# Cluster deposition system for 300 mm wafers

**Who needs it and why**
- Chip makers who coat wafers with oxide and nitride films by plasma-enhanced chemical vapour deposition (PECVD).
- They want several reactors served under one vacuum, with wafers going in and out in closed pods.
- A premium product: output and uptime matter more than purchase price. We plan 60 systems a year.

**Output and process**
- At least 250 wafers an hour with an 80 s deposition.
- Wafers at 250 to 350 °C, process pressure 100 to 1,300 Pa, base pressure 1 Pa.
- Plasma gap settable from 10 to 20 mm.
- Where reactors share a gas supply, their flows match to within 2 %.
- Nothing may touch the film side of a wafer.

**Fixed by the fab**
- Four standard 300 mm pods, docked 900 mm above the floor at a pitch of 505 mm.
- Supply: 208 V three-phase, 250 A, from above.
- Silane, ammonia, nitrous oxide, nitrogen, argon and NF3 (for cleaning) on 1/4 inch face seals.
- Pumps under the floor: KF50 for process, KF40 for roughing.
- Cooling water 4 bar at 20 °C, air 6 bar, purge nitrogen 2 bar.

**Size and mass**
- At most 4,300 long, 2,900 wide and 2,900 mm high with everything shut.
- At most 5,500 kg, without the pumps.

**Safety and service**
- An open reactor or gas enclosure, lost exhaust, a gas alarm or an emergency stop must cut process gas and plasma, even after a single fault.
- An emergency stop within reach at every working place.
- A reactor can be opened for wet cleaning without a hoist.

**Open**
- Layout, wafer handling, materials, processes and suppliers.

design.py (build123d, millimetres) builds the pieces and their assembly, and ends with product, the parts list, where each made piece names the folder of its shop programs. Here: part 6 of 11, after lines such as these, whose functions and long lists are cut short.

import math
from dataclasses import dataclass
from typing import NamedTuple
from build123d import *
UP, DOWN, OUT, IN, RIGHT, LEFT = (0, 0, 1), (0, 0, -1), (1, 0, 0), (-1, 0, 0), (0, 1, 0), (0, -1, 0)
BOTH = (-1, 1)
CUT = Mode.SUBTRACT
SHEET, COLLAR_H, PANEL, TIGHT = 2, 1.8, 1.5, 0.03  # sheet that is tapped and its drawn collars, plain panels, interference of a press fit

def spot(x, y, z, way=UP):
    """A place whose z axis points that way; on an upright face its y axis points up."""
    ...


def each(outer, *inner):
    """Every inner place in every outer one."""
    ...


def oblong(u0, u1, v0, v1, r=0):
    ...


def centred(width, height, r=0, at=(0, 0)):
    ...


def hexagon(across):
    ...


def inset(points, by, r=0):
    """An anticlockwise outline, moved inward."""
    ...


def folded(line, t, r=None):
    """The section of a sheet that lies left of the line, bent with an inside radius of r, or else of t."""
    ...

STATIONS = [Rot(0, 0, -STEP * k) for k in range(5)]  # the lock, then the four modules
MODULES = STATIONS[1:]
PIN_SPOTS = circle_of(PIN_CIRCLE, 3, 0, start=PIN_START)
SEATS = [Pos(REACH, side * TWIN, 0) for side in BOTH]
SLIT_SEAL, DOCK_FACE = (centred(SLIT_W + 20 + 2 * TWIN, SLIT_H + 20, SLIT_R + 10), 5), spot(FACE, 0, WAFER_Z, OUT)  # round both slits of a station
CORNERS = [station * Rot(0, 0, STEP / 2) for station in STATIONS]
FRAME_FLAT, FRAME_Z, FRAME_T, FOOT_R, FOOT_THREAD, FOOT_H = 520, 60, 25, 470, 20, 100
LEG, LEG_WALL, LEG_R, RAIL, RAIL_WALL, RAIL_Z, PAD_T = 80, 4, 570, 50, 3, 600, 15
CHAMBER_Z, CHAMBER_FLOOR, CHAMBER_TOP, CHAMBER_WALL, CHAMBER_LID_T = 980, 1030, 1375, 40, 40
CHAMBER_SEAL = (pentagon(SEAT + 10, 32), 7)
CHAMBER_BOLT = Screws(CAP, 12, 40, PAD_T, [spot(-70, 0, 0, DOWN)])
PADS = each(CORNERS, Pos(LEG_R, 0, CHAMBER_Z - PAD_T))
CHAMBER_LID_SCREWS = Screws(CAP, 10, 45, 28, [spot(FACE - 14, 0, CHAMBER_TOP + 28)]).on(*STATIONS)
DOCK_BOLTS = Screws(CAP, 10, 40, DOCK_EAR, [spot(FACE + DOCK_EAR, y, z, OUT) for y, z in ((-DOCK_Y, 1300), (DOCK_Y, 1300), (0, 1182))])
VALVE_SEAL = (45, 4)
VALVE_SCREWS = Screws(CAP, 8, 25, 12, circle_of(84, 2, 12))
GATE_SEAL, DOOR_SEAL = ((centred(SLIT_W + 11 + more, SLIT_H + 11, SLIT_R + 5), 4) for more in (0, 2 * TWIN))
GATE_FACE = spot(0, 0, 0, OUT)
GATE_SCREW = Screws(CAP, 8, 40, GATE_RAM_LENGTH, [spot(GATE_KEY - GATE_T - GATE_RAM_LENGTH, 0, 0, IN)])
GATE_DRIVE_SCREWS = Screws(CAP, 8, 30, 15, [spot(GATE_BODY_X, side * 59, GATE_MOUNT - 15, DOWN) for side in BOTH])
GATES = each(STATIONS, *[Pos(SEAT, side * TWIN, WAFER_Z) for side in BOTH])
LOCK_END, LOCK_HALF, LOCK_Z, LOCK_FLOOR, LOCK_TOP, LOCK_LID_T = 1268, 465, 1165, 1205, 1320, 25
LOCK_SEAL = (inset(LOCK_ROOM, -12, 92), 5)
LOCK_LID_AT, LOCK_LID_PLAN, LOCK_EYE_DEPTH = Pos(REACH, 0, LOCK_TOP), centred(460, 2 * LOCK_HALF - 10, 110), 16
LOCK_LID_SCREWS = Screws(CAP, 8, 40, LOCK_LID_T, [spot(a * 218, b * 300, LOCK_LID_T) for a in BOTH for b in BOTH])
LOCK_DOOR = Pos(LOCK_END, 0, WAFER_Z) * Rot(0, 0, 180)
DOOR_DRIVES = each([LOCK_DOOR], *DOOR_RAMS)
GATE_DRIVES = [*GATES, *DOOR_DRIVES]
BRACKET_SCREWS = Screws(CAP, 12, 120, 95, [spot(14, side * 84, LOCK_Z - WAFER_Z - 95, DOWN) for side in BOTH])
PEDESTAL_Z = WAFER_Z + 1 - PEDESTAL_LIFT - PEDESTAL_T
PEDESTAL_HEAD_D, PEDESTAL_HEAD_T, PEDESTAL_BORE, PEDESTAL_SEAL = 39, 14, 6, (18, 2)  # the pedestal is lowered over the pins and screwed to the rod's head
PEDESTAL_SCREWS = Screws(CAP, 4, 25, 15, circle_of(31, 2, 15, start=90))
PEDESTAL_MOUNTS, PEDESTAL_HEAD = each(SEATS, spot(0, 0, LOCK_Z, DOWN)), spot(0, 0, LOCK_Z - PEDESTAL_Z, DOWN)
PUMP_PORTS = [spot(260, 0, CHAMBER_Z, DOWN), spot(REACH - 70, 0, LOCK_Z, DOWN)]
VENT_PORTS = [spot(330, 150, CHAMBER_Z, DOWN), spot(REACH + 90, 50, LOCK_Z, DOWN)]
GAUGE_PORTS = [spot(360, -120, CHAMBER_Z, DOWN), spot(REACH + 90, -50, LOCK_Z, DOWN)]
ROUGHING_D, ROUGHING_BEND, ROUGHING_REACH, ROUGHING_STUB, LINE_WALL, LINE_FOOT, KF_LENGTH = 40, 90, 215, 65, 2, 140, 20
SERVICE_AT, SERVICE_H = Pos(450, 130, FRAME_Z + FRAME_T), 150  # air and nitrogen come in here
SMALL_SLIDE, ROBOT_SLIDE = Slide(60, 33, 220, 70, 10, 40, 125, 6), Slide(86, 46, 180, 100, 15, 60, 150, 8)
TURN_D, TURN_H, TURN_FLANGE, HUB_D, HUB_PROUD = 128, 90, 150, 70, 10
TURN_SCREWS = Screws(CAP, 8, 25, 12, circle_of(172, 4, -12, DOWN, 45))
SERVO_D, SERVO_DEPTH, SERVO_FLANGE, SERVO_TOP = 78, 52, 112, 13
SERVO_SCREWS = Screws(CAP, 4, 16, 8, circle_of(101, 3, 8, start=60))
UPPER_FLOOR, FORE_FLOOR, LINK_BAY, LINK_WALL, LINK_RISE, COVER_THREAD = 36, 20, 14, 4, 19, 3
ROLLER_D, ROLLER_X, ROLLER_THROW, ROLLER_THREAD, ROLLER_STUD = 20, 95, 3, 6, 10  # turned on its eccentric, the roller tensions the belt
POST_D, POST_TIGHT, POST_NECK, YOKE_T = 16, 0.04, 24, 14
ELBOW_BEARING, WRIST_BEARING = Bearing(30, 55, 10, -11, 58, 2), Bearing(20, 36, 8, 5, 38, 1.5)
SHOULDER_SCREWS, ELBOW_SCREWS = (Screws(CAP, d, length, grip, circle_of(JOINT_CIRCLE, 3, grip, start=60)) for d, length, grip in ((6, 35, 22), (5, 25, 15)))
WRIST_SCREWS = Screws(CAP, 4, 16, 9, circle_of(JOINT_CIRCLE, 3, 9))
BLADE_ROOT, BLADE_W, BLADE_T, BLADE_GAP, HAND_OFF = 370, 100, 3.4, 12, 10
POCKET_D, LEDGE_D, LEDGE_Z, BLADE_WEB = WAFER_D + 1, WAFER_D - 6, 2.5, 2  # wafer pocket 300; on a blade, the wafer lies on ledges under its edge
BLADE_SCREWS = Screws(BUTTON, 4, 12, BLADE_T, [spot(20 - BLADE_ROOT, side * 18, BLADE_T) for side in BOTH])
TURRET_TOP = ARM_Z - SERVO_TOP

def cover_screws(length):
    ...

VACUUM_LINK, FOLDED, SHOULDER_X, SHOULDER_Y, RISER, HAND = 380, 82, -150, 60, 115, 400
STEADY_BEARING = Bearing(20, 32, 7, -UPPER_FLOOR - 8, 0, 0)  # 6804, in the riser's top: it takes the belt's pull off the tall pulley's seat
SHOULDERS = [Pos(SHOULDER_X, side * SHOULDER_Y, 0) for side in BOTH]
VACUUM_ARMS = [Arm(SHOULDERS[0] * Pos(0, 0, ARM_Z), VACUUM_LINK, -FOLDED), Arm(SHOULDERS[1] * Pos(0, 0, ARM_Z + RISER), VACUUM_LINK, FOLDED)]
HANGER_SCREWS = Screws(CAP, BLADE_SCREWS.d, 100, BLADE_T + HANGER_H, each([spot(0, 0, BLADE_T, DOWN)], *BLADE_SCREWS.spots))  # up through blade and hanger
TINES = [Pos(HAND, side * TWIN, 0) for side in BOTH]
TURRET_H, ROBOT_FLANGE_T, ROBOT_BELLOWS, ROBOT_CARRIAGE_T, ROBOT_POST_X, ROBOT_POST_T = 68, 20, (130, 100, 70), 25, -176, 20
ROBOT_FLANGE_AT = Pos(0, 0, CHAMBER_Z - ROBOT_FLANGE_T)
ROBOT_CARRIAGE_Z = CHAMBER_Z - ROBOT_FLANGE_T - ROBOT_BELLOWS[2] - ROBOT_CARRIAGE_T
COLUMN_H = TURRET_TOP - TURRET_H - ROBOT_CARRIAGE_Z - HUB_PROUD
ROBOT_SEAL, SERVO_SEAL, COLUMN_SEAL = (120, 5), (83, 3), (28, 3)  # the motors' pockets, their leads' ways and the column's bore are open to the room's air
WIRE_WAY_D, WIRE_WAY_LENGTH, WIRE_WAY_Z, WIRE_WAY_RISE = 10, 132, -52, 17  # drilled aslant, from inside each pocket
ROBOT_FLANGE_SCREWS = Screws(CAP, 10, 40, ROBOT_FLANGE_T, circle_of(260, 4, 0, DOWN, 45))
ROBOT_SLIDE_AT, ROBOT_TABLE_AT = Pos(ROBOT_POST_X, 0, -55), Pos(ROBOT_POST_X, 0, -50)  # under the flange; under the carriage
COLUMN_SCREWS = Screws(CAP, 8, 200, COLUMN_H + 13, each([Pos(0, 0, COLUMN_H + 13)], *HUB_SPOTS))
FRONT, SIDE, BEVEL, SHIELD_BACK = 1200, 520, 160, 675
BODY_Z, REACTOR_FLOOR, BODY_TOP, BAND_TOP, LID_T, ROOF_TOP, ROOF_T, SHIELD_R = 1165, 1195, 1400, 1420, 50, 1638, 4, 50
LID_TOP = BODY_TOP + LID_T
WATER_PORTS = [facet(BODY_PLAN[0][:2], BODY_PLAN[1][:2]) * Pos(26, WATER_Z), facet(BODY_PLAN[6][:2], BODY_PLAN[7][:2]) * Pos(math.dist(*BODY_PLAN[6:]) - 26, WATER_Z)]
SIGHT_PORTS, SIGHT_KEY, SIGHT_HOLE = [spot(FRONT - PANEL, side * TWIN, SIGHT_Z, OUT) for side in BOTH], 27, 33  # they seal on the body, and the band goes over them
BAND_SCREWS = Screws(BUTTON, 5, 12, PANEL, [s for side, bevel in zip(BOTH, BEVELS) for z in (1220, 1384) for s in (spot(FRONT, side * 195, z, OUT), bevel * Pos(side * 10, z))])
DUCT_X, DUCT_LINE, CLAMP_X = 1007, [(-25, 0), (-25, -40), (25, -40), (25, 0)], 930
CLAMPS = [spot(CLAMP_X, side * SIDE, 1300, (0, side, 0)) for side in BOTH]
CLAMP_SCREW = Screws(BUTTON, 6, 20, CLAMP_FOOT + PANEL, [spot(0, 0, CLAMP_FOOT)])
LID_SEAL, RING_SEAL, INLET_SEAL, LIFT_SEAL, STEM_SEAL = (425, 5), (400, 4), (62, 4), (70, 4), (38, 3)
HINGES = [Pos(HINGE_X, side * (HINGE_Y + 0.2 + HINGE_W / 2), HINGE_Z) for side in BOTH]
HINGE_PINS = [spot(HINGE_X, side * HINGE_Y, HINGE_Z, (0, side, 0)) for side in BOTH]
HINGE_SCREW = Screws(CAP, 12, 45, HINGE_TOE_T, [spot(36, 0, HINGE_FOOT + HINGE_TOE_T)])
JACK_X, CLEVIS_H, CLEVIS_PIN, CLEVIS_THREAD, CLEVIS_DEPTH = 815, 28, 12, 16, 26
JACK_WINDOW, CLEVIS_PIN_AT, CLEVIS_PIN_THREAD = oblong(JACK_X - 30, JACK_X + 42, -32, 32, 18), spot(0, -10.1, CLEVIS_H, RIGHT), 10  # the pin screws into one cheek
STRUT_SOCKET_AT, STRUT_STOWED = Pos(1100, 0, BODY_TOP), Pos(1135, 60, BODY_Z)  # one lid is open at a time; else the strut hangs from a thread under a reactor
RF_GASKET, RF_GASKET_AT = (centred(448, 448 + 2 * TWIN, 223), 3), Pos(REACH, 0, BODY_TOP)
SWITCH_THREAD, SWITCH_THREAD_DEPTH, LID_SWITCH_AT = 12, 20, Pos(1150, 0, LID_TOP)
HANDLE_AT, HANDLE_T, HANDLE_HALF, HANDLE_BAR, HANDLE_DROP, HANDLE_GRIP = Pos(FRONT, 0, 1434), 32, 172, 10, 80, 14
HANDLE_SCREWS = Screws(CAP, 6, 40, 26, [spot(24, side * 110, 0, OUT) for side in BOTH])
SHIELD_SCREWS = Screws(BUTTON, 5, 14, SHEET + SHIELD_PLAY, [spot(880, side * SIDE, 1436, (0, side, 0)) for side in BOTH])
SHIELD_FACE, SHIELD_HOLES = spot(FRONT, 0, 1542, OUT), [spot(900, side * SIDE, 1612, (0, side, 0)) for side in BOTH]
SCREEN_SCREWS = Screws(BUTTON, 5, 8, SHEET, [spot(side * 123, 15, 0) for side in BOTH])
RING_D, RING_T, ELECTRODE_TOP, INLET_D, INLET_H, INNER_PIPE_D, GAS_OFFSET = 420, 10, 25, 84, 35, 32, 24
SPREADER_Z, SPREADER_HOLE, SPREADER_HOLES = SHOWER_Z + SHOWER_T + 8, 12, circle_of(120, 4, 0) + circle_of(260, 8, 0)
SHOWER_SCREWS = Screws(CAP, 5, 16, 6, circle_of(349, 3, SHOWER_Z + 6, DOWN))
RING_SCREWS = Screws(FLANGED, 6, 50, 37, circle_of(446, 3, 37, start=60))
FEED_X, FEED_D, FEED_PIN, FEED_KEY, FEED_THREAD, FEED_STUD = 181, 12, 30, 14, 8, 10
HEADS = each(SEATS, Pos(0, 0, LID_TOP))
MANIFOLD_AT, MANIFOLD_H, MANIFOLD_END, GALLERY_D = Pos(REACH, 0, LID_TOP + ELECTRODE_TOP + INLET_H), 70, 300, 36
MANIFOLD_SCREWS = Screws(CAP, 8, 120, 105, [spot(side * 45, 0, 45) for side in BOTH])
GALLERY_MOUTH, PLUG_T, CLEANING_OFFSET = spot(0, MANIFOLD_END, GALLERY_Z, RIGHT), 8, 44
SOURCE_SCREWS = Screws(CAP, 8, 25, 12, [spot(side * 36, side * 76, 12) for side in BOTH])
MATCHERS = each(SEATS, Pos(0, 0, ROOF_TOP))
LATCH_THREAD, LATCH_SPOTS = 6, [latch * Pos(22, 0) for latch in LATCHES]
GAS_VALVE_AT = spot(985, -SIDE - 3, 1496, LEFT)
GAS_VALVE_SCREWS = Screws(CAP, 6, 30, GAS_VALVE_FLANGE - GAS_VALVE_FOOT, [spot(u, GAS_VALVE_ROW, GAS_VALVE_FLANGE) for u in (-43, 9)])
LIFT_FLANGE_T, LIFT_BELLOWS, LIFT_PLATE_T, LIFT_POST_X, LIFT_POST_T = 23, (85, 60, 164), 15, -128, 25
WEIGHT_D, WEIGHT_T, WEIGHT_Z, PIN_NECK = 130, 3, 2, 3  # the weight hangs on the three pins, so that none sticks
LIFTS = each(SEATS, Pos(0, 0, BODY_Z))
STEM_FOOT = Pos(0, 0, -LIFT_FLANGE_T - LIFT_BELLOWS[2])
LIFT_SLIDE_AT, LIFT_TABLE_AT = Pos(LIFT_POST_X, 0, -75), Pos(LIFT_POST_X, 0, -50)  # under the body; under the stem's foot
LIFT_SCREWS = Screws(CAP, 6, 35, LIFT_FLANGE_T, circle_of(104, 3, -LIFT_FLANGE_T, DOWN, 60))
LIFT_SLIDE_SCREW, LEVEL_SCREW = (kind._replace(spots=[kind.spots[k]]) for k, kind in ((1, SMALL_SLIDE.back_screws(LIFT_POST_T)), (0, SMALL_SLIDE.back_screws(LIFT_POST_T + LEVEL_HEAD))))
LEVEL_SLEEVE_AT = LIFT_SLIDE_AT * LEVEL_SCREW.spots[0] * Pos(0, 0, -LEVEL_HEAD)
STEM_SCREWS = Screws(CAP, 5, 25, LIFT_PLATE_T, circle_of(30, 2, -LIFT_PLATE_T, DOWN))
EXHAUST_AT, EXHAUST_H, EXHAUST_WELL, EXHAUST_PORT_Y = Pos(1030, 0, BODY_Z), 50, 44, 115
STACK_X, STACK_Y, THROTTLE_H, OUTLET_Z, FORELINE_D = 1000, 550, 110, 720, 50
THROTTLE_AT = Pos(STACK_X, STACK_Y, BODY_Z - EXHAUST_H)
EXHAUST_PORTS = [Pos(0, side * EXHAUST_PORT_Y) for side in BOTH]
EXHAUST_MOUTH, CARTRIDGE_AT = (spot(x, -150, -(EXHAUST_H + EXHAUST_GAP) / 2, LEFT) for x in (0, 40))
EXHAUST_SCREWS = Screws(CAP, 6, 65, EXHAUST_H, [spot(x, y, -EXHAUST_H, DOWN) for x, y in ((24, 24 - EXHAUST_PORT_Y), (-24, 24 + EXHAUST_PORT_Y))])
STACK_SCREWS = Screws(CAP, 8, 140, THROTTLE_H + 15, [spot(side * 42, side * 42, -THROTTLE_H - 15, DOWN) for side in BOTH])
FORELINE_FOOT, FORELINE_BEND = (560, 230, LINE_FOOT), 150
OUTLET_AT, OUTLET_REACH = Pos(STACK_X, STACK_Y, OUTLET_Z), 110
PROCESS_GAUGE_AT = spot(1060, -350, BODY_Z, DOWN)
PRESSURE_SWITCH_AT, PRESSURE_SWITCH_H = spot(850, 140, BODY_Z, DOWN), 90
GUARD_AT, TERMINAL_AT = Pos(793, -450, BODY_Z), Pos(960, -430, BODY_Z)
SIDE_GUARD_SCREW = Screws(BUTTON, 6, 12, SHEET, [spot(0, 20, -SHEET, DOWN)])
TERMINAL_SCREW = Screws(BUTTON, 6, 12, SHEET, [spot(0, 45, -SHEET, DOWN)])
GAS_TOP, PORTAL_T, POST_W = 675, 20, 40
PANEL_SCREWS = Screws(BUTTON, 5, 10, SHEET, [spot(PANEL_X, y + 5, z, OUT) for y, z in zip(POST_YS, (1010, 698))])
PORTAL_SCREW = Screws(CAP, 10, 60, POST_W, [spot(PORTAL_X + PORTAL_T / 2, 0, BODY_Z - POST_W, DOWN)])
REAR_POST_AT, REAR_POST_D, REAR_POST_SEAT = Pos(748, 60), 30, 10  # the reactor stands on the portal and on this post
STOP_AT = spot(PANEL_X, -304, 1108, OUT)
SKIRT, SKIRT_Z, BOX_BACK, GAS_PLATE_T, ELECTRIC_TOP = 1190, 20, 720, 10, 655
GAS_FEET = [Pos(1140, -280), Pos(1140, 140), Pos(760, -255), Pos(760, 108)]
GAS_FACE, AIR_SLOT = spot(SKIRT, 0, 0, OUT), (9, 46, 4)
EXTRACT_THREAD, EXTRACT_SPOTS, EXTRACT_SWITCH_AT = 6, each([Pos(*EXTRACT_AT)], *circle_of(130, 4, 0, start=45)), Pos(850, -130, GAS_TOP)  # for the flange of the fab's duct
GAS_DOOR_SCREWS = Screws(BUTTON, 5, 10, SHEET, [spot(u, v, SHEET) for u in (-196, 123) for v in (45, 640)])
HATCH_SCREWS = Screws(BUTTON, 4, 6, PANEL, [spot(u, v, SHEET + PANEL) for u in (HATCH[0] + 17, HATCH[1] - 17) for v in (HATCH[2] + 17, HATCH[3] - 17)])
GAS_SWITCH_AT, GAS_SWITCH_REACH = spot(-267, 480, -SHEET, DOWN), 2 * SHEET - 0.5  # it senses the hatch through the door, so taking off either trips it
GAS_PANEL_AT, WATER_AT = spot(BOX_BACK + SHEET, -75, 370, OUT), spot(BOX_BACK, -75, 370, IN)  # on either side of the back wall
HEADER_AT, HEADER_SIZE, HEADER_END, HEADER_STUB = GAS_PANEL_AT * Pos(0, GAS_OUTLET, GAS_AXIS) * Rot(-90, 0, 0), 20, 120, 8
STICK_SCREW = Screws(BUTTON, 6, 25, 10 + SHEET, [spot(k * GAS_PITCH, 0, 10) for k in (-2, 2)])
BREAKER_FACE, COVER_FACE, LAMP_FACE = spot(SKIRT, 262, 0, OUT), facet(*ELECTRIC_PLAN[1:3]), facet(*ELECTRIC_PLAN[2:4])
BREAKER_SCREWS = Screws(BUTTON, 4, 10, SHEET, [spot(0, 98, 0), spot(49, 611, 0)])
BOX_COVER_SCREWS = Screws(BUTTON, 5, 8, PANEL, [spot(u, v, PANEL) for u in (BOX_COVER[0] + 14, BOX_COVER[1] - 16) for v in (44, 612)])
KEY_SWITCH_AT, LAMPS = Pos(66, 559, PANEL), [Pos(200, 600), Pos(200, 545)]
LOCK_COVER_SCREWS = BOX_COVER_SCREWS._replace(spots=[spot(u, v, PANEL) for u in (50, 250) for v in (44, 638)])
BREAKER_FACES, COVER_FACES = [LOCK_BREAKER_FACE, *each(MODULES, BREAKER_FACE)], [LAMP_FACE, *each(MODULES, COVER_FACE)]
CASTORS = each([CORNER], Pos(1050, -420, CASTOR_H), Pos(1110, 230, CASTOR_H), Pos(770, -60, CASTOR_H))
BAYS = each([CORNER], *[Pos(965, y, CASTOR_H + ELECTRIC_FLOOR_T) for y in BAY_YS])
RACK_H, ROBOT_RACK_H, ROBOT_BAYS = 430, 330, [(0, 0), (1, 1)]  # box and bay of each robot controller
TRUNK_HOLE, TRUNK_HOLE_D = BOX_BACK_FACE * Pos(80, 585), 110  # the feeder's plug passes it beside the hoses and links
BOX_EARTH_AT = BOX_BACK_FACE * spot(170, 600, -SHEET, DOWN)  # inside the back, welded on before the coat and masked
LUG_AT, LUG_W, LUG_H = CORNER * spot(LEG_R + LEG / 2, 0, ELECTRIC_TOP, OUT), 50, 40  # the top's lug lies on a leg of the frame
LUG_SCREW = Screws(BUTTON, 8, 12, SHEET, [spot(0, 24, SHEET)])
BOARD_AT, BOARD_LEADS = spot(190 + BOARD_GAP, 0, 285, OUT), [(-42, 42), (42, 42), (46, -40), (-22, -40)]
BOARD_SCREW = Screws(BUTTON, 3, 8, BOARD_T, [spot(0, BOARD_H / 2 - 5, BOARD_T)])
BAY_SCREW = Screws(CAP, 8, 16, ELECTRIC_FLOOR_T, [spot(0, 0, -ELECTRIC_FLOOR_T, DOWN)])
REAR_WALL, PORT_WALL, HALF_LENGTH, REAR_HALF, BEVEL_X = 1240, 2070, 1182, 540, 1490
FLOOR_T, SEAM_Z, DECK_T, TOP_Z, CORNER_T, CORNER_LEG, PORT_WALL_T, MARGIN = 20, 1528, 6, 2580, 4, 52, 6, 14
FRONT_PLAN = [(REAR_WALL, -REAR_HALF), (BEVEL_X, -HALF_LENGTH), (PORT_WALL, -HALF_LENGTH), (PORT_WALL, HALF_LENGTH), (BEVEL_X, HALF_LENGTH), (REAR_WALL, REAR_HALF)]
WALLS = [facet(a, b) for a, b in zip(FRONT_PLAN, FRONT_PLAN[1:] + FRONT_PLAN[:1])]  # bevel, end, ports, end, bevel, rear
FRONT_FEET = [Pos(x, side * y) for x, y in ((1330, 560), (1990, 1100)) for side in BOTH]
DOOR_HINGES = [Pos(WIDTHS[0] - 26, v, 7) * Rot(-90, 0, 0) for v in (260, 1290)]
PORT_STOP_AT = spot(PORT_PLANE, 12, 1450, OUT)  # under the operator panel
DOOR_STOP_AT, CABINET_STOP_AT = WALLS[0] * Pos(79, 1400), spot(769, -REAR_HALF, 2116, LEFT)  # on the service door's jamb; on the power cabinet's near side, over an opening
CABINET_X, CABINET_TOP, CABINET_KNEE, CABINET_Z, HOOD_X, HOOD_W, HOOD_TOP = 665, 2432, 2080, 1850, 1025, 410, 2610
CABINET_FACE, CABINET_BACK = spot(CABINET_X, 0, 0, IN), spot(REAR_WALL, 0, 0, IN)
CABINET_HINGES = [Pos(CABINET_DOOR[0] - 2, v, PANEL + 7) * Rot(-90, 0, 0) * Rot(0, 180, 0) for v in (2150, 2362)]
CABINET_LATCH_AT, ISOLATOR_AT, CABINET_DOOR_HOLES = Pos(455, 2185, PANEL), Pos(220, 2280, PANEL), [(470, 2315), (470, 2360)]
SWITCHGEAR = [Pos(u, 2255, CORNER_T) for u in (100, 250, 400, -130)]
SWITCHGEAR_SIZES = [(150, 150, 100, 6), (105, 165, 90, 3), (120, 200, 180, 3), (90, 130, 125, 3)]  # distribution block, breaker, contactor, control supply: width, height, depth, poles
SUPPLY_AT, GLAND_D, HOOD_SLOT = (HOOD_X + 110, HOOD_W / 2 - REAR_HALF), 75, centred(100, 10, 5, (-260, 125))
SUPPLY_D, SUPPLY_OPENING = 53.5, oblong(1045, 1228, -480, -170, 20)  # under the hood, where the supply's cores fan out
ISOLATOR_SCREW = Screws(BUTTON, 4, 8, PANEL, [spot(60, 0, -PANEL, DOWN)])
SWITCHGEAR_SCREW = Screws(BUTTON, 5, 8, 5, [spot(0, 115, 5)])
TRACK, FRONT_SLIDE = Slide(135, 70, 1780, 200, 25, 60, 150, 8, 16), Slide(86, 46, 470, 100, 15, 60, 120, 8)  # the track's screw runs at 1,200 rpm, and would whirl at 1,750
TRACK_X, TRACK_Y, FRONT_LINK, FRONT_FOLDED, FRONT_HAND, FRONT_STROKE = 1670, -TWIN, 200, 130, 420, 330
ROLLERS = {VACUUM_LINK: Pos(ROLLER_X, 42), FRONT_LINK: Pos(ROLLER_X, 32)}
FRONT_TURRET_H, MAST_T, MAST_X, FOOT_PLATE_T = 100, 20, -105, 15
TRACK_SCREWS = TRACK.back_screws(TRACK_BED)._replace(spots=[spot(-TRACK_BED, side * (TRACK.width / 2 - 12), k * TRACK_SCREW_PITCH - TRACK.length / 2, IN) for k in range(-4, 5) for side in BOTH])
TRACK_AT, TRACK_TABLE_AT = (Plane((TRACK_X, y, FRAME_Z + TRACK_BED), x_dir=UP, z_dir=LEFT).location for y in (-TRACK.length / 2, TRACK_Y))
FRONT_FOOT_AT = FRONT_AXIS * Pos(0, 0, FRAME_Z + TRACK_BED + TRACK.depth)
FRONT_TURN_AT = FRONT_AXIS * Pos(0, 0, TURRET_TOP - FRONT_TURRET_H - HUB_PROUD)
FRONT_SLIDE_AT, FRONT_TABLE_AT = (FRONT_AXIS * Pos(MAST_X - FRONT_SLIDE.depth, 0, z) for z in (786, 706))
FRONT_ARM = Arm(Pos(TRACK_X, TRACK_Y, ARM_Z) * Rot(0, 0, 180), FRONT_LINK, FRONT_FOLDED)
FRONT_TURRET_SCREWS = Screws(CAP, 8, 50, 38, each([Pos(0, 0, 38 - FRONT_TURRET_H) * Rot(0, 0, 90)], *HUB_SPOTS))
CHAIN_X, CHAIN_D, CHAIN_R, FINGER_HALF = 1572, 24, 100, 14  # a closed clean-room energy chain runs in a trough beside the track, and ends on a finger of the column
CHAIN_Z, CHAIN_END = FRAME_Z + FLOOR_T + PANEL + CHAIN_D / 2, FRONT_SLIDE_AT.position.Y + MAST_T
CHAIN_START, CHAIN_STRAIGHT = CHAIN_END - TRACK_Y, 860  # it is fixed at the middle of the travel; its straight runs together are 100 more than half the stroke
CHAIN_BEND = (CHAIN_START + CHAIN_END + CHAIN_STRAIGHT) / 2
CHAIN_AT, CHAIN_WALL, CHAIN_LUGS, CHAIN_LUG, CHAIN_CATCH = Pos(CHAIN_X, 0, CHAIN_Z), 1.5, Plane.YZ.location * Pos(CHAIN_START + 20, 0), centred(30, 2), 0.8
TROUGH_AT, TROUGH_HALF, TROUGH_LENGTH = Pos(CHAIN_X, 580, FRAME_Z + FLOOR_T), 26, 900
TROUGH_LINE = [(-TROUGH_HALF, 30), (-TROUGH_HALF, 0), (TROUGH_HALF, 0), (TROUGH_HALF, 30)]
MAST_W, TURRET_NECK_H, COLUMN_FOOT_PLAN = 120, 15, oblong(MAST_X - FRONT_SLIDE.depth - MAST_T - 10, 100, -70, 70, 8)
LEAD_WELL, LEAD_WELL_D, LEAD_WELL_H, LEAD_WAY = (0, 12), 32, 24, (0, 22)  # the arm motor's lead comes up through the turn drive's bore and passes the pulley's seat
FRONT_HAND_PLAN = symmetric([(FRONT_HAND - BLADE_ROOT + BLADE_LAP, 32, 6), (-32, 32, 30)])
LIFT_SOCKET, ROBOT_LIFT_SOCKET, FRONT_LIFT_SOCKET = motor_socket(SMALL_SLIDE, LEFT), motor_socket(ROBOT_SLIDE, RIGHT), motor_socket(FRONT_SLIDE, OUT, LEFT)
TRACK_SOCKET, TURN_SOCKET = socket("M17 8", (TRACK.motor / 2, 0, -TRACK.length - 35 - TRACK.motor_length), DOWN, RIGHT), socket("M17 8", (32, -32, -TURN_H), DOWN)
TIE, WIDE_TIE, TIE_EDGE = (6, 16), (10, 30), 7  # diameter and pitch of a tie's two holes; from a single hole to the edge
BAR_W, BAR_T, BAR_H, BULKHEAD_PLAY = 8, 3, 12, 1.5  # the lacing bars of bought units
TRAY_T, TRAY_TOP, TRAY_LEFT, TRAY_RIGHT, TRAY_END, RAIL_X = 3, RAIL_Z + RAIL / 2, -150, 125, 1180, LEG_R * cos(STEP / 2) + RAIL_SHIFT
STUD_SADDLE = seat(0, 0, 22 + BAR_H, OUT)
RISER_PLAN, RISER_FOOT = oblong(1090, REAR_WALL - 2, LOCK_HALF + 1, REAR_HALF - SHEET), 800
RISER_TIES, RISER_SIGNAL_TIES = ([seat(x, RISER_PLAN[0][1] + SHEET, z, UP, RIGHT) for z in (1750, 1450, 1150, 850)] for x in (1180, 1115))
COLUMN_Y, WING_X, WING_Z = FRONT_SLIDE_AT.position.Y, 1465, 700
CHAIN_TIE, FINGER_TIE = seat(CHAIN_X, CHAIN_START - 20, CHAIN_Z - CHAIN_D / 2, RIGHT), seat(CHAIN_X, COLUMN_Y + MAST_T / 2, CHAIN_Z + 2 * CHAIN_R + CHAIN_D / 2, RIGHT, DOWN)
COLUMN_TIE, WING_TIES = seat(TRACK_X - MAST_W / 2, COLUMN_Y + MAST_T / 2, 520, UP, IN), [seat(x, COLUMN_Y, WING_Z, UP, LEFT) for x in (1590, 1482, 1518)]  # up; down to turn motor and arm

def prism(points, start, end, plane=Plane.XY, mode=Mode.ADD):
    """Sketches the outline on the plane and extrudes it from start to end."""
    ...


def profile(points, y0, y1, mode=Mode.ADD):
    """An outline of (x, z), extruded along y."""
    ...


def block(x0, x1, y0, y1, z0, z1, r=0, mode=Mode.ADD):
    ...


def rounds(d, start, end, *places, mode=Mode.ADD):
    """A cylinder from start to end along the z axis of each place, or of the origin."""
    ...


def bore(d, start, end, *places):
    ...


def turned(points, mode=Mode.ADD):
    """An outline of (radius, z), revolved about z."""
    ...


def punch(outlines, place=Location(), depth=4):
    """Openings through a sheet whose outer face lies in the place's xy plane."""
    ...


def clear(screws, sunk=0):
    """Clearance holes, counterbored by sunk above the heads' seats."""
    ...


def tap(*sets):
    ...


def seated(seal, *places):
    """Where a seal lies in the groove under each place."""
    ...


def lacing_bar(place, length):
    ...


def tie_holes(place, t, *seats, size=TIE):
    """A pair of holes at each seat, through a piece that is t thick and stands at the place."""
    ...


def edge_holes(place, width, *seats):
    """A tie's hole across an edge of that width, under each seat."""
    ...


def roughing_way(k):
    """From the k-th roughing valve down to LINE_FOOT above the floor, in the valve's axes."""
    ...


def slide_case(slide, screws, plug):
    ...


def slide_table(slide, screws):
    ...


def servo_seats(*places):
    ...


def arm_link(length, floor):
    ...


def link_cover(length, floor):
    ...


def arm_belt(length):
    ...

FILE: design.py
def make_isolator_handle():
    with BuildPart() as handle:
        prism(centred(190, 76, 10), 0, 10)
        prism(centred(150, 26, 12), 10, 42)
        rounds(19.5, -14, 0)
        prism(centred(10, 10), -14, -4, mode=CUT)
        tap(ISOLATOR_SCREW)
    return handle.part


def make_cable_hood():
    with BuildPart() as hood:
        prism(folded([(0, HOOD_W), (HOOD_X - REAR_WALL, HOOD_W), (HOOD_X - REAR_WALL, 0), (0, 0)], SHEET), 0, HOOD_TOP - CABINET_TOP - SHEET)
        punch([HOOD_SLOT], spot(HOOD_X - REAR_WALL, 0, 0, IN))
    return hood.part


def make_gland_plate():
    with BuildPart() as plate:
        profile(folded([(2 * SHEET, TOP_Z + 1 - HOOD_TOP), (2 * SHEET, 0), (HOOD_X - REAR_WALL, 0)], SHEET), 0, HOOD_W)  # its lip shuts the hood's back over the roof
        bore(GLAND_D, -SHEET, 0, (SUPPLY_AT[0] - REAR_WALL, HOOD_W / 2))
    return plate.part


def make_supply_gland():
    r, grip = GLAND_D / 2, SUPPLY_D / 2
    with BuildPart() as gland:
        turned([(grip, 3), (r + 6, 3, 1), (r + 6, 0), (r, 0), (r, -SHEET), (r + 0.6, -SHEET), (r - 1, -14), (r - 3, -14), (r - 2, 0), (grip + 4, 0), (grip + 4, -30), (grip, -30)])
    return gland.part


def make_feeder_riser():
    with BuildPart() as riser:
        prism(folded([RISER_PLAN[3], *RISER_PLAN[:3]], SHEET), RISER_FOOT, CABINET_Z)
        tie_holes(Pos(), SHEET, *RISER_TIES, size=WIDE_TIE)
        tie_holes(Pos(), SHEET, *RISER_SIGNAL_TIES)
    return riser.part


def make_earth_stud():
    with BuildPart() as earth:
        add(make_box_earth_stud())
        prism(centred(30, BAR_W), 20, 22)
        lacing_bar(STUD_SADDLE, 30)
    return earth.part


def make_box_earth_stud():
    with BuildPart() as earth:
        rounds(14, 0, 2)
        rounds(8, 2, 20)
        prism(hexagon(13), 5, 11.5)
    return earth.part


def switchgear(width, height, depth, poles):
    with BuildPart() as device:
        prism(centred(width, 250, 4), 0, SWITCHGEAR_SCREW.grip)
        prism(centred(width, height, 3), 0, depth - 20)
        prism(centred(width, height - 70, 3), 0, depth)
        bore(12, depth - 30, depth, *[((k - (poles - 1) / 2) * width / poles, side * (height / 2 - 17)) for k in range(poles) for side in BOTH])
        clear(SWITCHGEAR_SCREW)
    return device.part


def make_main_breaker():
    shaft = ISOLATOR_AT.position - SWITCHGEAR[1].position
    with BuildPart() as breaker:
        add(switchgear(*SWITCHGEAR_SIZES[1]))
        prism(centred(8, 8, at=tuple(shaft)), 0, REAR_WALL - CABINET_X - CORNER_T - 6)  # its shaft enters the handle in the door
    return breaker.part


def make_main_contactor():
    return switchgear(*SWITCHGEAR_SIZES[2])


def make_control_supply():
    return switchgear(*SWITCHGEAR_SIZES[3])


def make_distribution_block():
    return switchgear(*SWITCHGEAR_SIZES[0])


# ---------------------------------------------------------------- front robot

def make_track():
    return slide_case(TRACK, TRACK_SCREWS, TRACK_SOCKET)


def make_track_table():
    return slide_table(TRACK, TRACK.table_screws(FOOT_PLATE_T))


def make_cable_trough():
    with BuildPart() as trough:
        profile(folded(TROUGH_LINE, PANEL), -TROUGH_LENGTH / 2, TROUGH_LENGTH / 2)
        tie_holes(TROUGH_AT, PANEL, CHAIN_TIE)
        prism(inset(CHAIN_LUG, -0.1, 0), -TROUGH_HALF, TROUGH_HALF, Plane(TROUGH_AT.inverse() * CHAIN_AT * CHAIN_LUGS), CUT)
    return trough.part


def make_track_chain():
    """Two lugs snap its fixed end into the trough, and the leads' ties hold a tongue at each end. Its corrugations are left off."""
    half, top, bore_size = CHAIN_D / 2, 2 * CHAIN_R, CHAIN_D - 2 * CHAIN_WALL
    with BuildPart() as chain:
        with BuildLine(Plane.YZ):
            Line((CHAIN_START, 0), (CHAIN_BEND, 0))
            JernArc((CHAIN_BEND, 0), (1, 0), CHAIN_R, 180)
            Line((CHAIN_BEND, top), (CHAIN_END, top))
        with BuildSketch(Plane.XZ.offset(-CHAIN_START)):
            RectangleRounded(CHAIN_D, CHAIN_D, 2 * CHAIN_WALL)
            RectangleRounded(bore_size, bore_size, CHAIN_WALL, mode=CUT)
        sweep()
        for side in BOTH:
            for section, reach in ((inset(CHAIN_LUG, -1, 0), TROUGH_HALF - PANEL - 0.1), (CHAIN_LUG, TROUGH_HALF - PANEL + CHAIN_CATCH)):
                prism(section, *sorted((side * bore_size / 2, side * reach)), Plane(CHAIN_LUGS))
        block(-BAR_W / 2, BAR_W / 2, CHAIN_TIE.position.Y - 10, CHAIN_START, -half, CHAIN_WALL - half)
        block(-BAR_W / 2, BAR_W / 2, COLUMN_Y, CHAIN_END, top + half - CHAIN_WALL, top + half)
    return chain.part


def make_column_foot():
    with BuildPart() as foot:
        prism(COLUMN_FOOT_PLAN, 0, FOOT_PLATE_T)
        clear(TRACK.table_screws(FOOT_PLATE_T).on(TRACK_TABLE_AT).within(FRONT_FOOT_AT))
    return foot.part


def make_lift_column():
    top, (_, finger, tip), half = FRONT_SLIDE_AT.position.Z, (FRONT_SLIDE_AT.inverse() * FINGER_TIE).position, FINGER_HALF
    with BuildPart() as column:
        block(-MAST_T, 0, -MAST_W / 2, MAST_W / 2, FRONT_FOOT_AT.position.Z + FOOT_PLATE_T - top, 0)
        prism([(finger - half, tip, 2), (finger + half, tip, 2), (finger + half, tip + 20, 5), (0, tip + 20), (0, tip + 55), (finger - half, tip + 55, 10)], -MAST_T, 0, Plane.YZ)
        prism(oblong(WING_X - TRACK_X, 0, WING_Z - top - 25, WING_Z - top + 25, 10), -MAST_T, 0, Plane.YZ)
        edge_holes(FRONT_SLIDE_AT, 2 * half, FINGER_TIE)
        edge_holes(FRONT_SLIDE_AT, MAST_T, COLUMN_TIE)
        tie_holes(FRONT_SLIDE_AT, MAST_T, *WING_TIES)
        clear(FRONT_SLIDE.back_screws(MAST_T))
    return column.part


def make_front_lift_slide():
    return slide_case(FRONT_SLIDE, FRONT_SLIDE.back_screws(MAST_T), FRONT_LIFT_SOCKET)


def make_front_lift_table():
    return slide_table(FRONT_SLIDE, FRONT_SLIDE.table_screws(MAST_T))


def make_mast():
    with BuildPart() as mast:
        block(FRONT_SLIDE.depth, FRONT_SLIDE.depth + MAST_T, -MAST_W / 2, MAST_W / 2, -FRONT_SLIDE.table / 2 - 5, FRONT_TURN_AT.position.Z - FRONT_TABLE_AT.position.Z)
        clear(FRONT_SLIDE.table_screws(MAST_T))
    return mast.part


def make_mast_head():
    with BuildPart() as head:
        block(MAST_X, TURN_FLANGE / 2, -TURN_FLANGE / 2, TURN_FLANGE / 2, 0, MAST_T, 10)
        bore(HUB_D + 6, 0, MAST_T)
        tap(TURN_SCREWS)
    return head.part


def make_front_turret():
    with BuildPart() as turret:
        rounds(SERVO_FLANGE + 6, TURRET_NECK_H - FRONT_TURRET_H, 0)
        rounds(HUB_D, -FRONT_TURRET_H, 0)
        servo_seats(Pos())
        bore(LEAD_WELL_D, -FRONT_TURRET_H, LEAD_WELL_H - FRONT_TURRET_H, LEAD_WELL)
        bore(WIRE_WAY_D, -FRONT_TURRET_H, 0, LEAD_WAY)
        clear(FRONT_TURRET_SCREWS, 10)
    return turret.part


def make_front_upper_arm():
    return arm_link(FRONT_LINK, UPPER_FLOOR)


def make_front_forearm():
    return arm_link(FRONT_LINK, FORE_FLOOR)


def make_front_upper_arm_cover():
    return link_cover(FRONT_LINK, UPPER_FLOOR)


def make_front_forearm_cover():
    return link_cover(FRONT_LINK, FORE_FLOOR)


def make_front_belt():
    return arm_belt(FRONT_LINK)


def make_front_hand():
    with BuildPart() as hand:
        prism(FRONT_HAND_PLAN, 0, YOKE_T)
        clear(WRIST_SCREWS, YOKE_T)
        bore(BLADE_SCREWS.d, -BLADE_T, YOKE_T, *BLADE_SCREWS.on(Pos(FRONT_HAND, 0)).spots)
    return hand.part


# ---------------------------------------------------------------- where the copies stand
PLACES, SCREWS = {}, {}

ROBOT_CARRIAGE_AT = Pos(0, 0, ROBOT_CARRIAGE_Z)
COLUMN_AT = ROBOT_CARRIAGE_AT * Pos(0, 0, HUB_PROUD)
ARMS = [*VACUUM_ARMS, FRONT_ARM]
ARM_MOTORS = [*each(SHOULDERS, Pos(0, 0, TURRET_TOP)), FRONT_ARM.shoulder * Pos(0, 0, -SERVO_TOP)]
ELBOW_BEARINGS, WRIST_BEARINGS = [arm.elbow() * Pos(0, 0, ELBOW_BEARING.z) for arm in ARMS], [arm.wrist() * Pos(0, 0, WRIST_BEARING.z) for arm in ARMS]
SHOULDER_PULLEYS = [arm.shoulder * Pos(0, 0, UPPER_FLOOR) for arm in ARMS]
RISER_AT, STEADY_AT = VACUUM_ARMS[1].link() * Pos(0, 0, -RISER), SHOULDER_PULLEYS[1] * Pos(0, 0, STEADY_BEARING.z)
YOKES = [arm.hand() * Pos(0, -side * SHOULDER_Y) for side, arm in zip(BOTH, VACUUM_ARMS)]
LOWER_BLADES, UPPER_BLADES = (each(each([yoke], *TINES), Pos(0, 0, z)) for yoke, z in zip(YOKES, (YOKE_T, -HANGER_SCREWS.grip)))
BLADES = [*LOWER_BLADES, *UPPER_BLADES, FRONT_ARM.hand() * Pos(FRONT_HAND, 0, YOKE_T)]
PEDESTALS = each(SEATS, Pos(0, 0, PEDESTAL_Z))
TURN_MOTORS = [ROBOT_CARRIAGE_AT, FRONT_TURN_AT]

PLACES |= {
    "Frame plate": [Pos(0, 0, FRAME_Z)],
    "Levelling foot": [*each(CORNERS, Pos(FOOT_R, 0)), *each(MODULES, *GAS_FEET), *FRONT_FEET],
    "Frame leg": each(CORNERS, Pos(LEG_R, 0, FRAME_Z + FRAME_T)),
    "Frame rail": each(STATIONS, Pos(RAIL_X, 0, RAIL_Z)),
    "Lock tray": [Pos()],
    "Frame pad": PADS,
    "Handling chamber": [Pos()],
    "Chamber lid": [Pos(0, 0, CHAMBER_TOP)],
    "Chamber seal": seated(CHAMBER_SEAL, Pos(0, 0, CHAMBER_TOP)),
    "Slit seal": seated(SLIT_SEAL, *each(STATIONS, DOCK_FACE)),
    "Valve seal": seated(VALVE_SEAL, *PUMP_PORTS, *PEDESTAL_MOUNTS),
    "Roughing valve": PUMP_PORTS,
    "Chamber roughing line": PUMP_PORTS[:1],
    "Lock roughing line": PUMP_PORTS[1:],
    "Roughing flange": [port * Pos(roughing_way(k)[-1]) * Pos(0, 0, KF_LENGTH) for k, port in enumerate(PUMP_PORTS)],
    "Service block": [SERVICE_AT],
    "Vent valve": VENT_PORTS,
    "Vacuum gauge": GAUGE_PORTS,
    "Gate plate": GATES,
    "Gate seal": seated(GATE_SEAL, *each(GATES, GATE_FACE)),
    "Gate cylinder": GATE_DRIVES,
    "Gate rod": GATE_DRIVES,
    "Gate ram": GATE_DRIVES,
    "Lock door": [LOCK_DOOR],
    "Lock door seal": seated(DOOR_SEAL, LOCK_DOOR * GATE_FACE),
    "Door bracket": DOOR_DRIVES,
    "Lock body": [Pos()],
    "Lock lid": [LOCK_LID_AT],
    "Lock seal": seated(LOCK_SEAL, LOCK_LID_AT),
    "Lock pin": each(each(SEATS, *PIN_SPOTS), Pos(0, 0, LOCK_FLOOR)),
    "Cooling pedestal": PEDESTALS,
    "Pedestal base": PEDESTALS,
    "Pedestal seal": seated(PEDESTAL_SEAL, *PEDESTALS),
    "Pedestal cylinder": PEDESTAL_MOUNTS,
    "Pedestal rod": PEDESTAL_MOUNTS,
    "Robot flange": [ROBOT_FLANGE_AT],
    "Robot seal": seated(ROBOT_SEAL, Pos(0, 0, CHAMBER_Z)),
    "Robot post": [ROBOT_FLANGE_AT * ROBOT_SLIDE_AT],
    "Robot lift slide": [ROBOT_FLANGE_AT * ROBOT_SLIDE_AT],
    "Robot lift table": [ROBOT_CARRIAGE_AT * ROBOT_TABLE_AT],
    "Robot bellows": [ROBOT_CARRIAGE_AT * Pos(0, 0, ROBOT_CARRIAGE_T)],
    "Robot carriage": [ROBOT_CARRIAGE_AT],
    "Turn motor": TURN_MOTORS,
    "Turn hub": TURN_MOTORS,
    "Robot column": [COLUMN_AT],
    "Column seal": seated(COLUMN_SEAL, *each([COLUMN_AT], spot(0, 0, 0, DOWN), spot(0, 0, COLUMN_H))),
    "Turret": [Pos(0, 0, TURRET_TOP)],
    "Arm motor": ARM_MOTORS,
    "Arm motor seal": seated(SERVO_SEAL, *ARM_MOTORS[:2]),
    "Arm hub": [ARMS[0].link(), RISER_AT, FRONT_ARM.link()],
    "Riser": [RISER_AT],
    "Steady bearing inner ring": [STEADY_AT],
    "Steady bearing outer ring": [STEADY_AT],
    "Upper arm": [arm.link() for arm in VACUUM_ARMS],
    "Upper arm cover": [arm.link() for arm in VACUUM_ARMS],
    "Forearm": [arm.forearm() for arm in VACUUM_ARMS],
    "Forearm cover": [arm.forearm() for arm in VACUUM_ARMS],
    "Arm belt": [bay for arm in VACUUM_ARMS for bay in arm.bays()],
    "Tension roller": [bay * ROLLERS[arm.length] * Pos(ROLLER_THROW, 0) for arm in ARMS for bay in arm.bays()],
    "Shoulder pulley": SHOULDER_PULLEYS[::2],
    "Tall shoulder pulley": SHOULDER_PULLEYS[1:2],
    "Elbow post": [arm.elbow() for arm in ARMS],
    "Elbow pulley": [arm.elbow() for arm in ARMS],
    "Wrist post": [arm.wrist() for arm in ARMS],
    "Wrist pulley": [arm.wrist() for arm in ARMS],
    "Elbow bearing inner ring": ELBOW_BEARINGS,
    "Elbow bearing outer ring": ELBOW_BEARINGS,
    "Elbow bearing circlip": ELBOW_BEARINGS,
    "Bearing inner ring": WRIST_BEARINGS,
    "Bearing outer ring": WRIST_BEARINGS,
    "Bearing circlip": WRIST_BEARINGS,
    "Yoke": YOKES,
    "Blade hanger": each(each(YOKES[1:], *TINES), Pos(-BLADE_ROOT, 0)),
    "Blade": BLADES,
    "Wafer": each(LOWER_BLADES, Pos(0, 0, LEDGE_Z)),
}
SCREWS |= {
    "Chamber bolt": CHAMBER_BOLT.on(*PADS),
    "Chamber lid screw": CHAMBER_LID_SCREWS,
    "Docking bolt": DOCK_BOLTS.on(*STATIONS),
    "Valve screw": VALVE_SCREWS.on(*PUMP_PORTS, *PEDESTAL_MOUNTS),
    "Gate screw": GATE_SCREW.on(*GATE_DRIVES),
    "Gate cylinder screw": GATE_DRIVE_SCREWS.on(*GATE_DRIVES),
    "Door bracket screw": BRACKET_SCREWS.on(*DOOR_DRIVES),
    "Lock lid screw": LOCK_LID_SCREWS.on(LOCK_LID_AT),
    "Pedestal screw": PEDESTAL_SCREWS.on(*PEDESTALS),
    "Robot flange screw": ROBOT_FLANGE_SCREWS.on(ROBOT_FLANGE_AT),
    "Robot slide screw": ROBOT_SLIDE.back_screws(ROBOT_POST_T).on(ROBOT_FLANGE_AT * ROBOT_SLIDE_AT),
    "Robot table screw": ROBOT_SLIDE.table_screws(ROBOT_CARRIAGE_T).on(ROBOT_CARRIAGE_AT * ROBOT_TABLE_AT),
    "Turn motor screw": TURN_SCREWS.on(*TURN_MOTORS),
    "Column screw": COLUMN_SCREWS.on(COLUMN_AT),
    "Arm motor screw": SERVO_SCREWS.on(*ARM_MOTORS),
    "Shoulder screw": SHOULDER_SCREWS.on(ARMS[0].link(), FRONT_ARM.link()),
    "Riser screw": SHOULDER_SCREWS._replace(length=SHOULDER_SCREWS.length + RISER).on(ARMS[1].link()),
    "Elbow screw": ELBOW_SCREWS.on(*[arm.forearm() for arm in ARMS]),
    "Wrist screw": WRIST_SCREWS.on(*[arm.hand() for arm in ARMS]),
    "Link cover screw": cover_screws(VACUUM_LINK)._replace(spots=[s for arm in ARMS for s in cover_screws(arm.length).on(*arm.bays()).spots]),
    "Hanger screw": HANGER_SCREWS.on(*UPPER_BLADES),
    "Blade screw": BLADE_SCREWS.on(*LOWER_BLADES, BLADES[-1]),
}

REACTOR_LIFTS, REACTOR_HEADS, ALL_MATCHERS = each(MODULES, *LIFTS), each(MODULES, *HEADS), each(MODULES, *MATCHERS)

JACK_FOOT, JACK_HEAD = Pos(JACK_X, 0, GAS_TOP + CLEVIS_H), Pos(JACK_X, 0, BODY_TOP - CLEVIS_H)
CLEVISES = each(MODULES, spot(JACK_X, 0, GAS_TOP), spot(JACK_X, 0, BODY_TOP, DOWN))
INLET_TOP = ELECTRODE_TOP + INLET_H
STOP_BUTTONS = [*each(MODULES, STOP_AT), PORT_STOP_AT, DOOR_STOP_AT, CABINET_STOP_AT]
PLACES |= {
    "Reactor body": MODULES,
    "Water elbow": each(MODULES, *WATER_PORTS),
    "Right band": MODULES,
    "Left band": MODULES,
    "Sight port": each(MODULES, *SIGHT_PORTS),
    "Cable clamp": each(MODULES, *CLAMPS),
    "Gas line duct": each(MODULES, Pos(DUCT_X, -SIDE, BODY_Z)),
    "Lid seal": seated(LID_SEAL, *each(REACTOR_HEADS, Pos(0, 0, -LID_T))),
    "Susceptor": each(REACTOR_LIFTS, STEM_FOOT),
    "Heater": each(REACTOR_LIFTS, STEM_FOOT),
    "Lift pin": each(each(REACTOR_LIFTS, *PIN_SPOTS), Pos(0, 0, REACTOR_FLOOR - BODY_Z)),
    "Pin weight": each(REACTOR_LIFTS, Pos(0, 0, REACTOR_FLOOR - BODY_Z + WEIGHT_Z)),
    "Lift flange": REACTOR_LIFTS,
    "Lift bellows": each(REACTOR_LIFTS, STEM_FOOT),
    "Lift carriage": each(REACTOR_LIFTS, STEM_FOOT),
    "Lift slide": each(REACTOR_LIFTS, LIFT_SLIDE_AT),
    "Levelling sleeve": each(REACTOR_LIFTS, LEVEL_SLEEVE_AT),
    "Lift table": each(REACTOR_LIFTS, STEM_FOOT * LIFT_TABLE_AT),
    "Lift seal": seated(LIFT_SEAL, *REACTOR_LIFTS),
    "Stem seal": seated(STEM_SEAL, *each(REACTOR_LIFTS, STEM_FOOT)),
    "Reactor lid": MODULES,
    "Lid switch": each(MODULES, LID_SWITCH_AT),
    "Hinge block": each(MODULES, *HINGES),
    "Hinge pin": each(MODULES, *HINGE_PINS),
    "Clevis": CLEVISES,
    "Clevis pin": each(CLEVISES, CLEVIS_PIN_AT),
    "Lid strut": [MODULES[2] * STRUT_STOWED],
    "Lid jack": each(MODULES, JACK_FOOT),
    "Lid jack rod": each(MODULES, JACK_HEAD),
    "Insulating ring": REACTOR_HEADS,
    "Ring seal": seated(RING_SEAL, *each(REACTOR_HEADS, Pos(), spot(0, 0, RING_T, DOWN))),
    "Electrode": REACTOR_HEADS,
    "Shower plate": REACTOR_HEADS,
    "Spreading plate": each(REACTOR_HEADS, Pos(0, 0, SPREADER_Z)),
    "Clamp ring": REACTOR_HEADS,
    "Inlet insulator": each(REACTOR_HEADS, Pos(0, 0, ELECTRODE_TOP)),
    "Inlet seal": seated(INLET_SEAL, *each(REACTOR_HEADS, spot(0, 0, ELECTRODE_TOP), spot(0, 0, INLET_TOP, DOWN))),
    "Gas manifold": each(MODULES, MANIFOLD_AT),
    "Gallery plug": each(MODULES, MANIFOLD_AT * GALLERY_MOUTH),
    "Plasma source": each(MODULES, MANIFOLD_AT * Pos(0, 0, MANIFOLD_H)),
    "Feed rod": each(REACTOR_HEADS, Pos(FEED_X, 0, ELECTRODE_TOP)),
    "Shield front": MODULES,
    "Shield back": MODULES,
    "Shield roof": each(MODULES, Pos(0, 0, ROOF_TOP)),
    "Shield screen": each(MODULES, SHIELD_FACE),
    "Shield screw": SHIELD_SCREWS.on(*MODULES).spots,
    "Finger strip": each(MODULES, Pos(0, 0, LID_TOP)),
    "RF spiral": seated(RF_GASKET, *each(MODULES, RF_GASKET_AT)),
    "Lid handle": each(MODULES, HANDLE_AT),
    "Gas valve": each(MODULES, GAS_VALVE_AT),
    "Matcher": ALL_MATCHERS,
    "Matcher clamp": each(ALL_MATCHERS, *LATCH_SPOTS),
    "Exhaust manifold": each(MODULES, EXHAUST_AT),
    "Exhaust plug": each(MODULES, EXHAUST_AT * EXHAUST_MOUTH),
    "Exhaust heater": each(MODULES, EXHAUST_AT * CARTRIDGE_AT),
    "Exhaust seal": seated(VALVE_SEAL, *each(each(MODULES, EXHAUST_AT), *EXHAUST_PORTS)),
    "Throttle valve": each(MODULES, THROTTLE_AT),
    "Throttle disc": each(MODULES, THROTTLE_AT * Pos(0, 0, -THROTTLE_H / 2)),
    "Isolation valve": each(MODULES, OUTLET_AT),
    "Foreline": each(MODULES, OUTLET_AT),
    "Foreline flange": each(MODULES, spot(*FORELINE_FOOT, DOWN) * Pos(0, 0, KF_LENGTH)),
    "Process gauge": each(MODULES, PROCESS_GAUGE_AT),
    "Pressure switch": each(MODULES, PRESSURE_SWITCH_AT),
    "Valve terminal": each(STATIONS, TERMINAL_AT),
    "Side guard": each(MODULES, GUARD_AT),
    "Front panel": MODULES,
    "Front cover": MODULES,
    "Stop button box": STOP_BUTTONS,
    "Stop button": each(STOP_BUTTONS, Pos(-12, 0)),
    "Gas box floor": each(MODULES, Pos(0, 0, FRAME_Z)),
    "Gas box shell": MODULES,
    "Gas box front": each(MODULES, GAS_FACE),
    "Gas box roof": each(MODULES, Pos(0, 0, GAS_TOP)),
    "Gas box door": each(MODULES, GAS_FACE),
    "Gas box hatch": each(MODULES, GAS_FACE),
    "Gas stick": each(MODULES, GAS_PANEL_AT),
    "Gas header": each(MODULES, HEADER_AT),
    "Water manifold": each(MODULES, WATER_AT),
    "Gas door switch": each(MODULES, GAS_FACE * GAS_SWITCH_AT),
    "Extract switch": each(MODULES, EXTRACT_SWITCH_AT),
    "Module portal": MODULES,
    "Rear post": each(MODULES, REAR_POST_AT * Pos(0, 0, GAS_TOP)),
    "Electric box floor": STATIONS,
    "Electric box skirt": MODULES,
    "Lock box skirt": STATIONS[:1],
    "Electric box back": STATIONS,
    "Electric box top": each(STATIONS, Pos(0, 0, ELECTRIC_TOP)),
    "Electric box cover": COVER_FACES[1:],
    "Lock box cover": COVER_FACES[:1],
    "Box handle": each(MODULES, COVER_FACE * spot(182, ELECTRIC_TOP, -40, RIGHT)),
    "Castor": each(STATIONS, *CASTORS),
    "Breaker strip": BREAKER_FACES,
    "Box earth stud": each(STATIONS, BOX_EARTH_AT),
    "Push button": each(each(MODULES, LAMP_FACE), *LAMPS),
    "Key switch": each(COVER_FACES, KEY_SWITCH_AT),
    "RF generator": [STATIONS[k] * BAYS[n] for k in range(5) for n in range(2) if (k, n) not in ROBOT_BAYS],
    "Robot controller": [STATIONS[k] * BAYS[n] for k, n in ROBOT_BAYS],
    "Module controller": each(STATIONS, BAYS[2]),
    "Interlock board": each(STATIONS, BAYS[2] * BOARD_AT),
    "Box grommet": each(STATIONS, TRUNK_HOLE),
    "Sleeve entry": each(CORNERS, Pos(0, 0, ELECTRIC_TOP)),
}
SCREWS |= {
    "Band screw": BAND_SCREWS.on(*MODULES),
    "Cable clamp screw": CLAMP_SCREW.on(*CLAMPS).on(*MODULES),
    "Lift flange screw": LIFT_SCREWS.on(*REACTOR_LIFTS),
    "Lift slide screw": LIFT_SLIDE_SCREW.on(*PLACES["Lift slide"]),
    "Sleeve screw": LEVEL_SCREW.on(*PLACES["Lift slide"]),
    "Lift table screw": SMALL_SLIDE.table_screws(LIFT_PLATE_T).on(*PLACES["Lift table"]),
    "Stem screw": STEM_SCREWS.on(*PLACES["Susceptor"]),
    "Hinge screw": HINGE_SCREW.on(*PLACES["Hinge block"]),
    "Shower screw": SHOWER_SCREWS.on(*REACTOR_HEADS),
    "Clamp ring screw": RING_SCREWS.on(*REACTOR_HEADS),
    "Manifold screw": MANIFOLD_SCREWS.on(*PLACES["Gas manifold"]),
    "Source screw": SOURCE_SCREWS.on(*PLACES["Plasma source"]),
    "Screen screw": SCREEN_SCREWS.on(*PLACES["Shield screen"]),
    "Gas valve screw": GAS_VALVE_SCREWS.on(*PLACES["Gas valve"]),
    "Handle screw": HANDLE_SCREWS.on(*PLACES["Lid handle"]),
    "Exhaust screw": EXHAUST_SCREWS.on(*PLACES["Exhaust manifold"]),
    "Stack screw": STACK_SCREWS.on(*PLACES["Throttle valve"]),
    "Side guard screw": SIDE_GUARD_SCREW.on(*PLACES["Side guard"]),
    "Terminal screw": TERMINAL_SCREW.on(*PLACES["Valve terminal"]),
    "Front panel screw": PANEL_SCREWS.on(*MODULES),
    "Portal screw": PORTAL_SCREW.on(*MODULES),
    "Gas door screw": GAS_DOOR_SCREWS.on(*PLACES["Gas box door"]),
    "Hatch screw": HATCH_SCREWS.on(*PLACES["Gas box hatch"]),
    "Gas stick screw": STICK_SCREW.on(*PLACES["Gas stick"]),
    "Breaker screw": BREAKER_SCREWS.on(*PLACES["Breaker strip"]),
    "Box cover screw": BOX_COVER_SCREWS._replace(spots=LOCK_COVER_SCREWS.on(*COVER_FACES[:1]).spots + BOX_COVER_SCREWS.on(*COVER_FACES[1:]).spots),
    "Bay screw": BAY_SCREW.on(*BAYS).on(*STATIONS),
    "Board screw": BOARD_SCREW.on(*PLACES["Interlock board"]),
    "Box docking screw": LUG_SCREW.on(LUG_AT).on(*STATIONS),
}

BEVEL_WALLS, END_WALLS = [WALLS[0], WALLS[4]], [WALLS[1], WALLS[3]]
POSTS = [[Pos(x, y)] for x, y, _ in inset(FRONT_PLAN, PANEL)]
ALL_HINGES = each(WALLS[:1], *DOOR_HINGES) + each([CABINET_FACE], *CABINET_HINGES)
PLACES |= {
    "Front end floor": [Pos(0, 0, FRAME_Z)],
    "Filter deck": [Pos()],
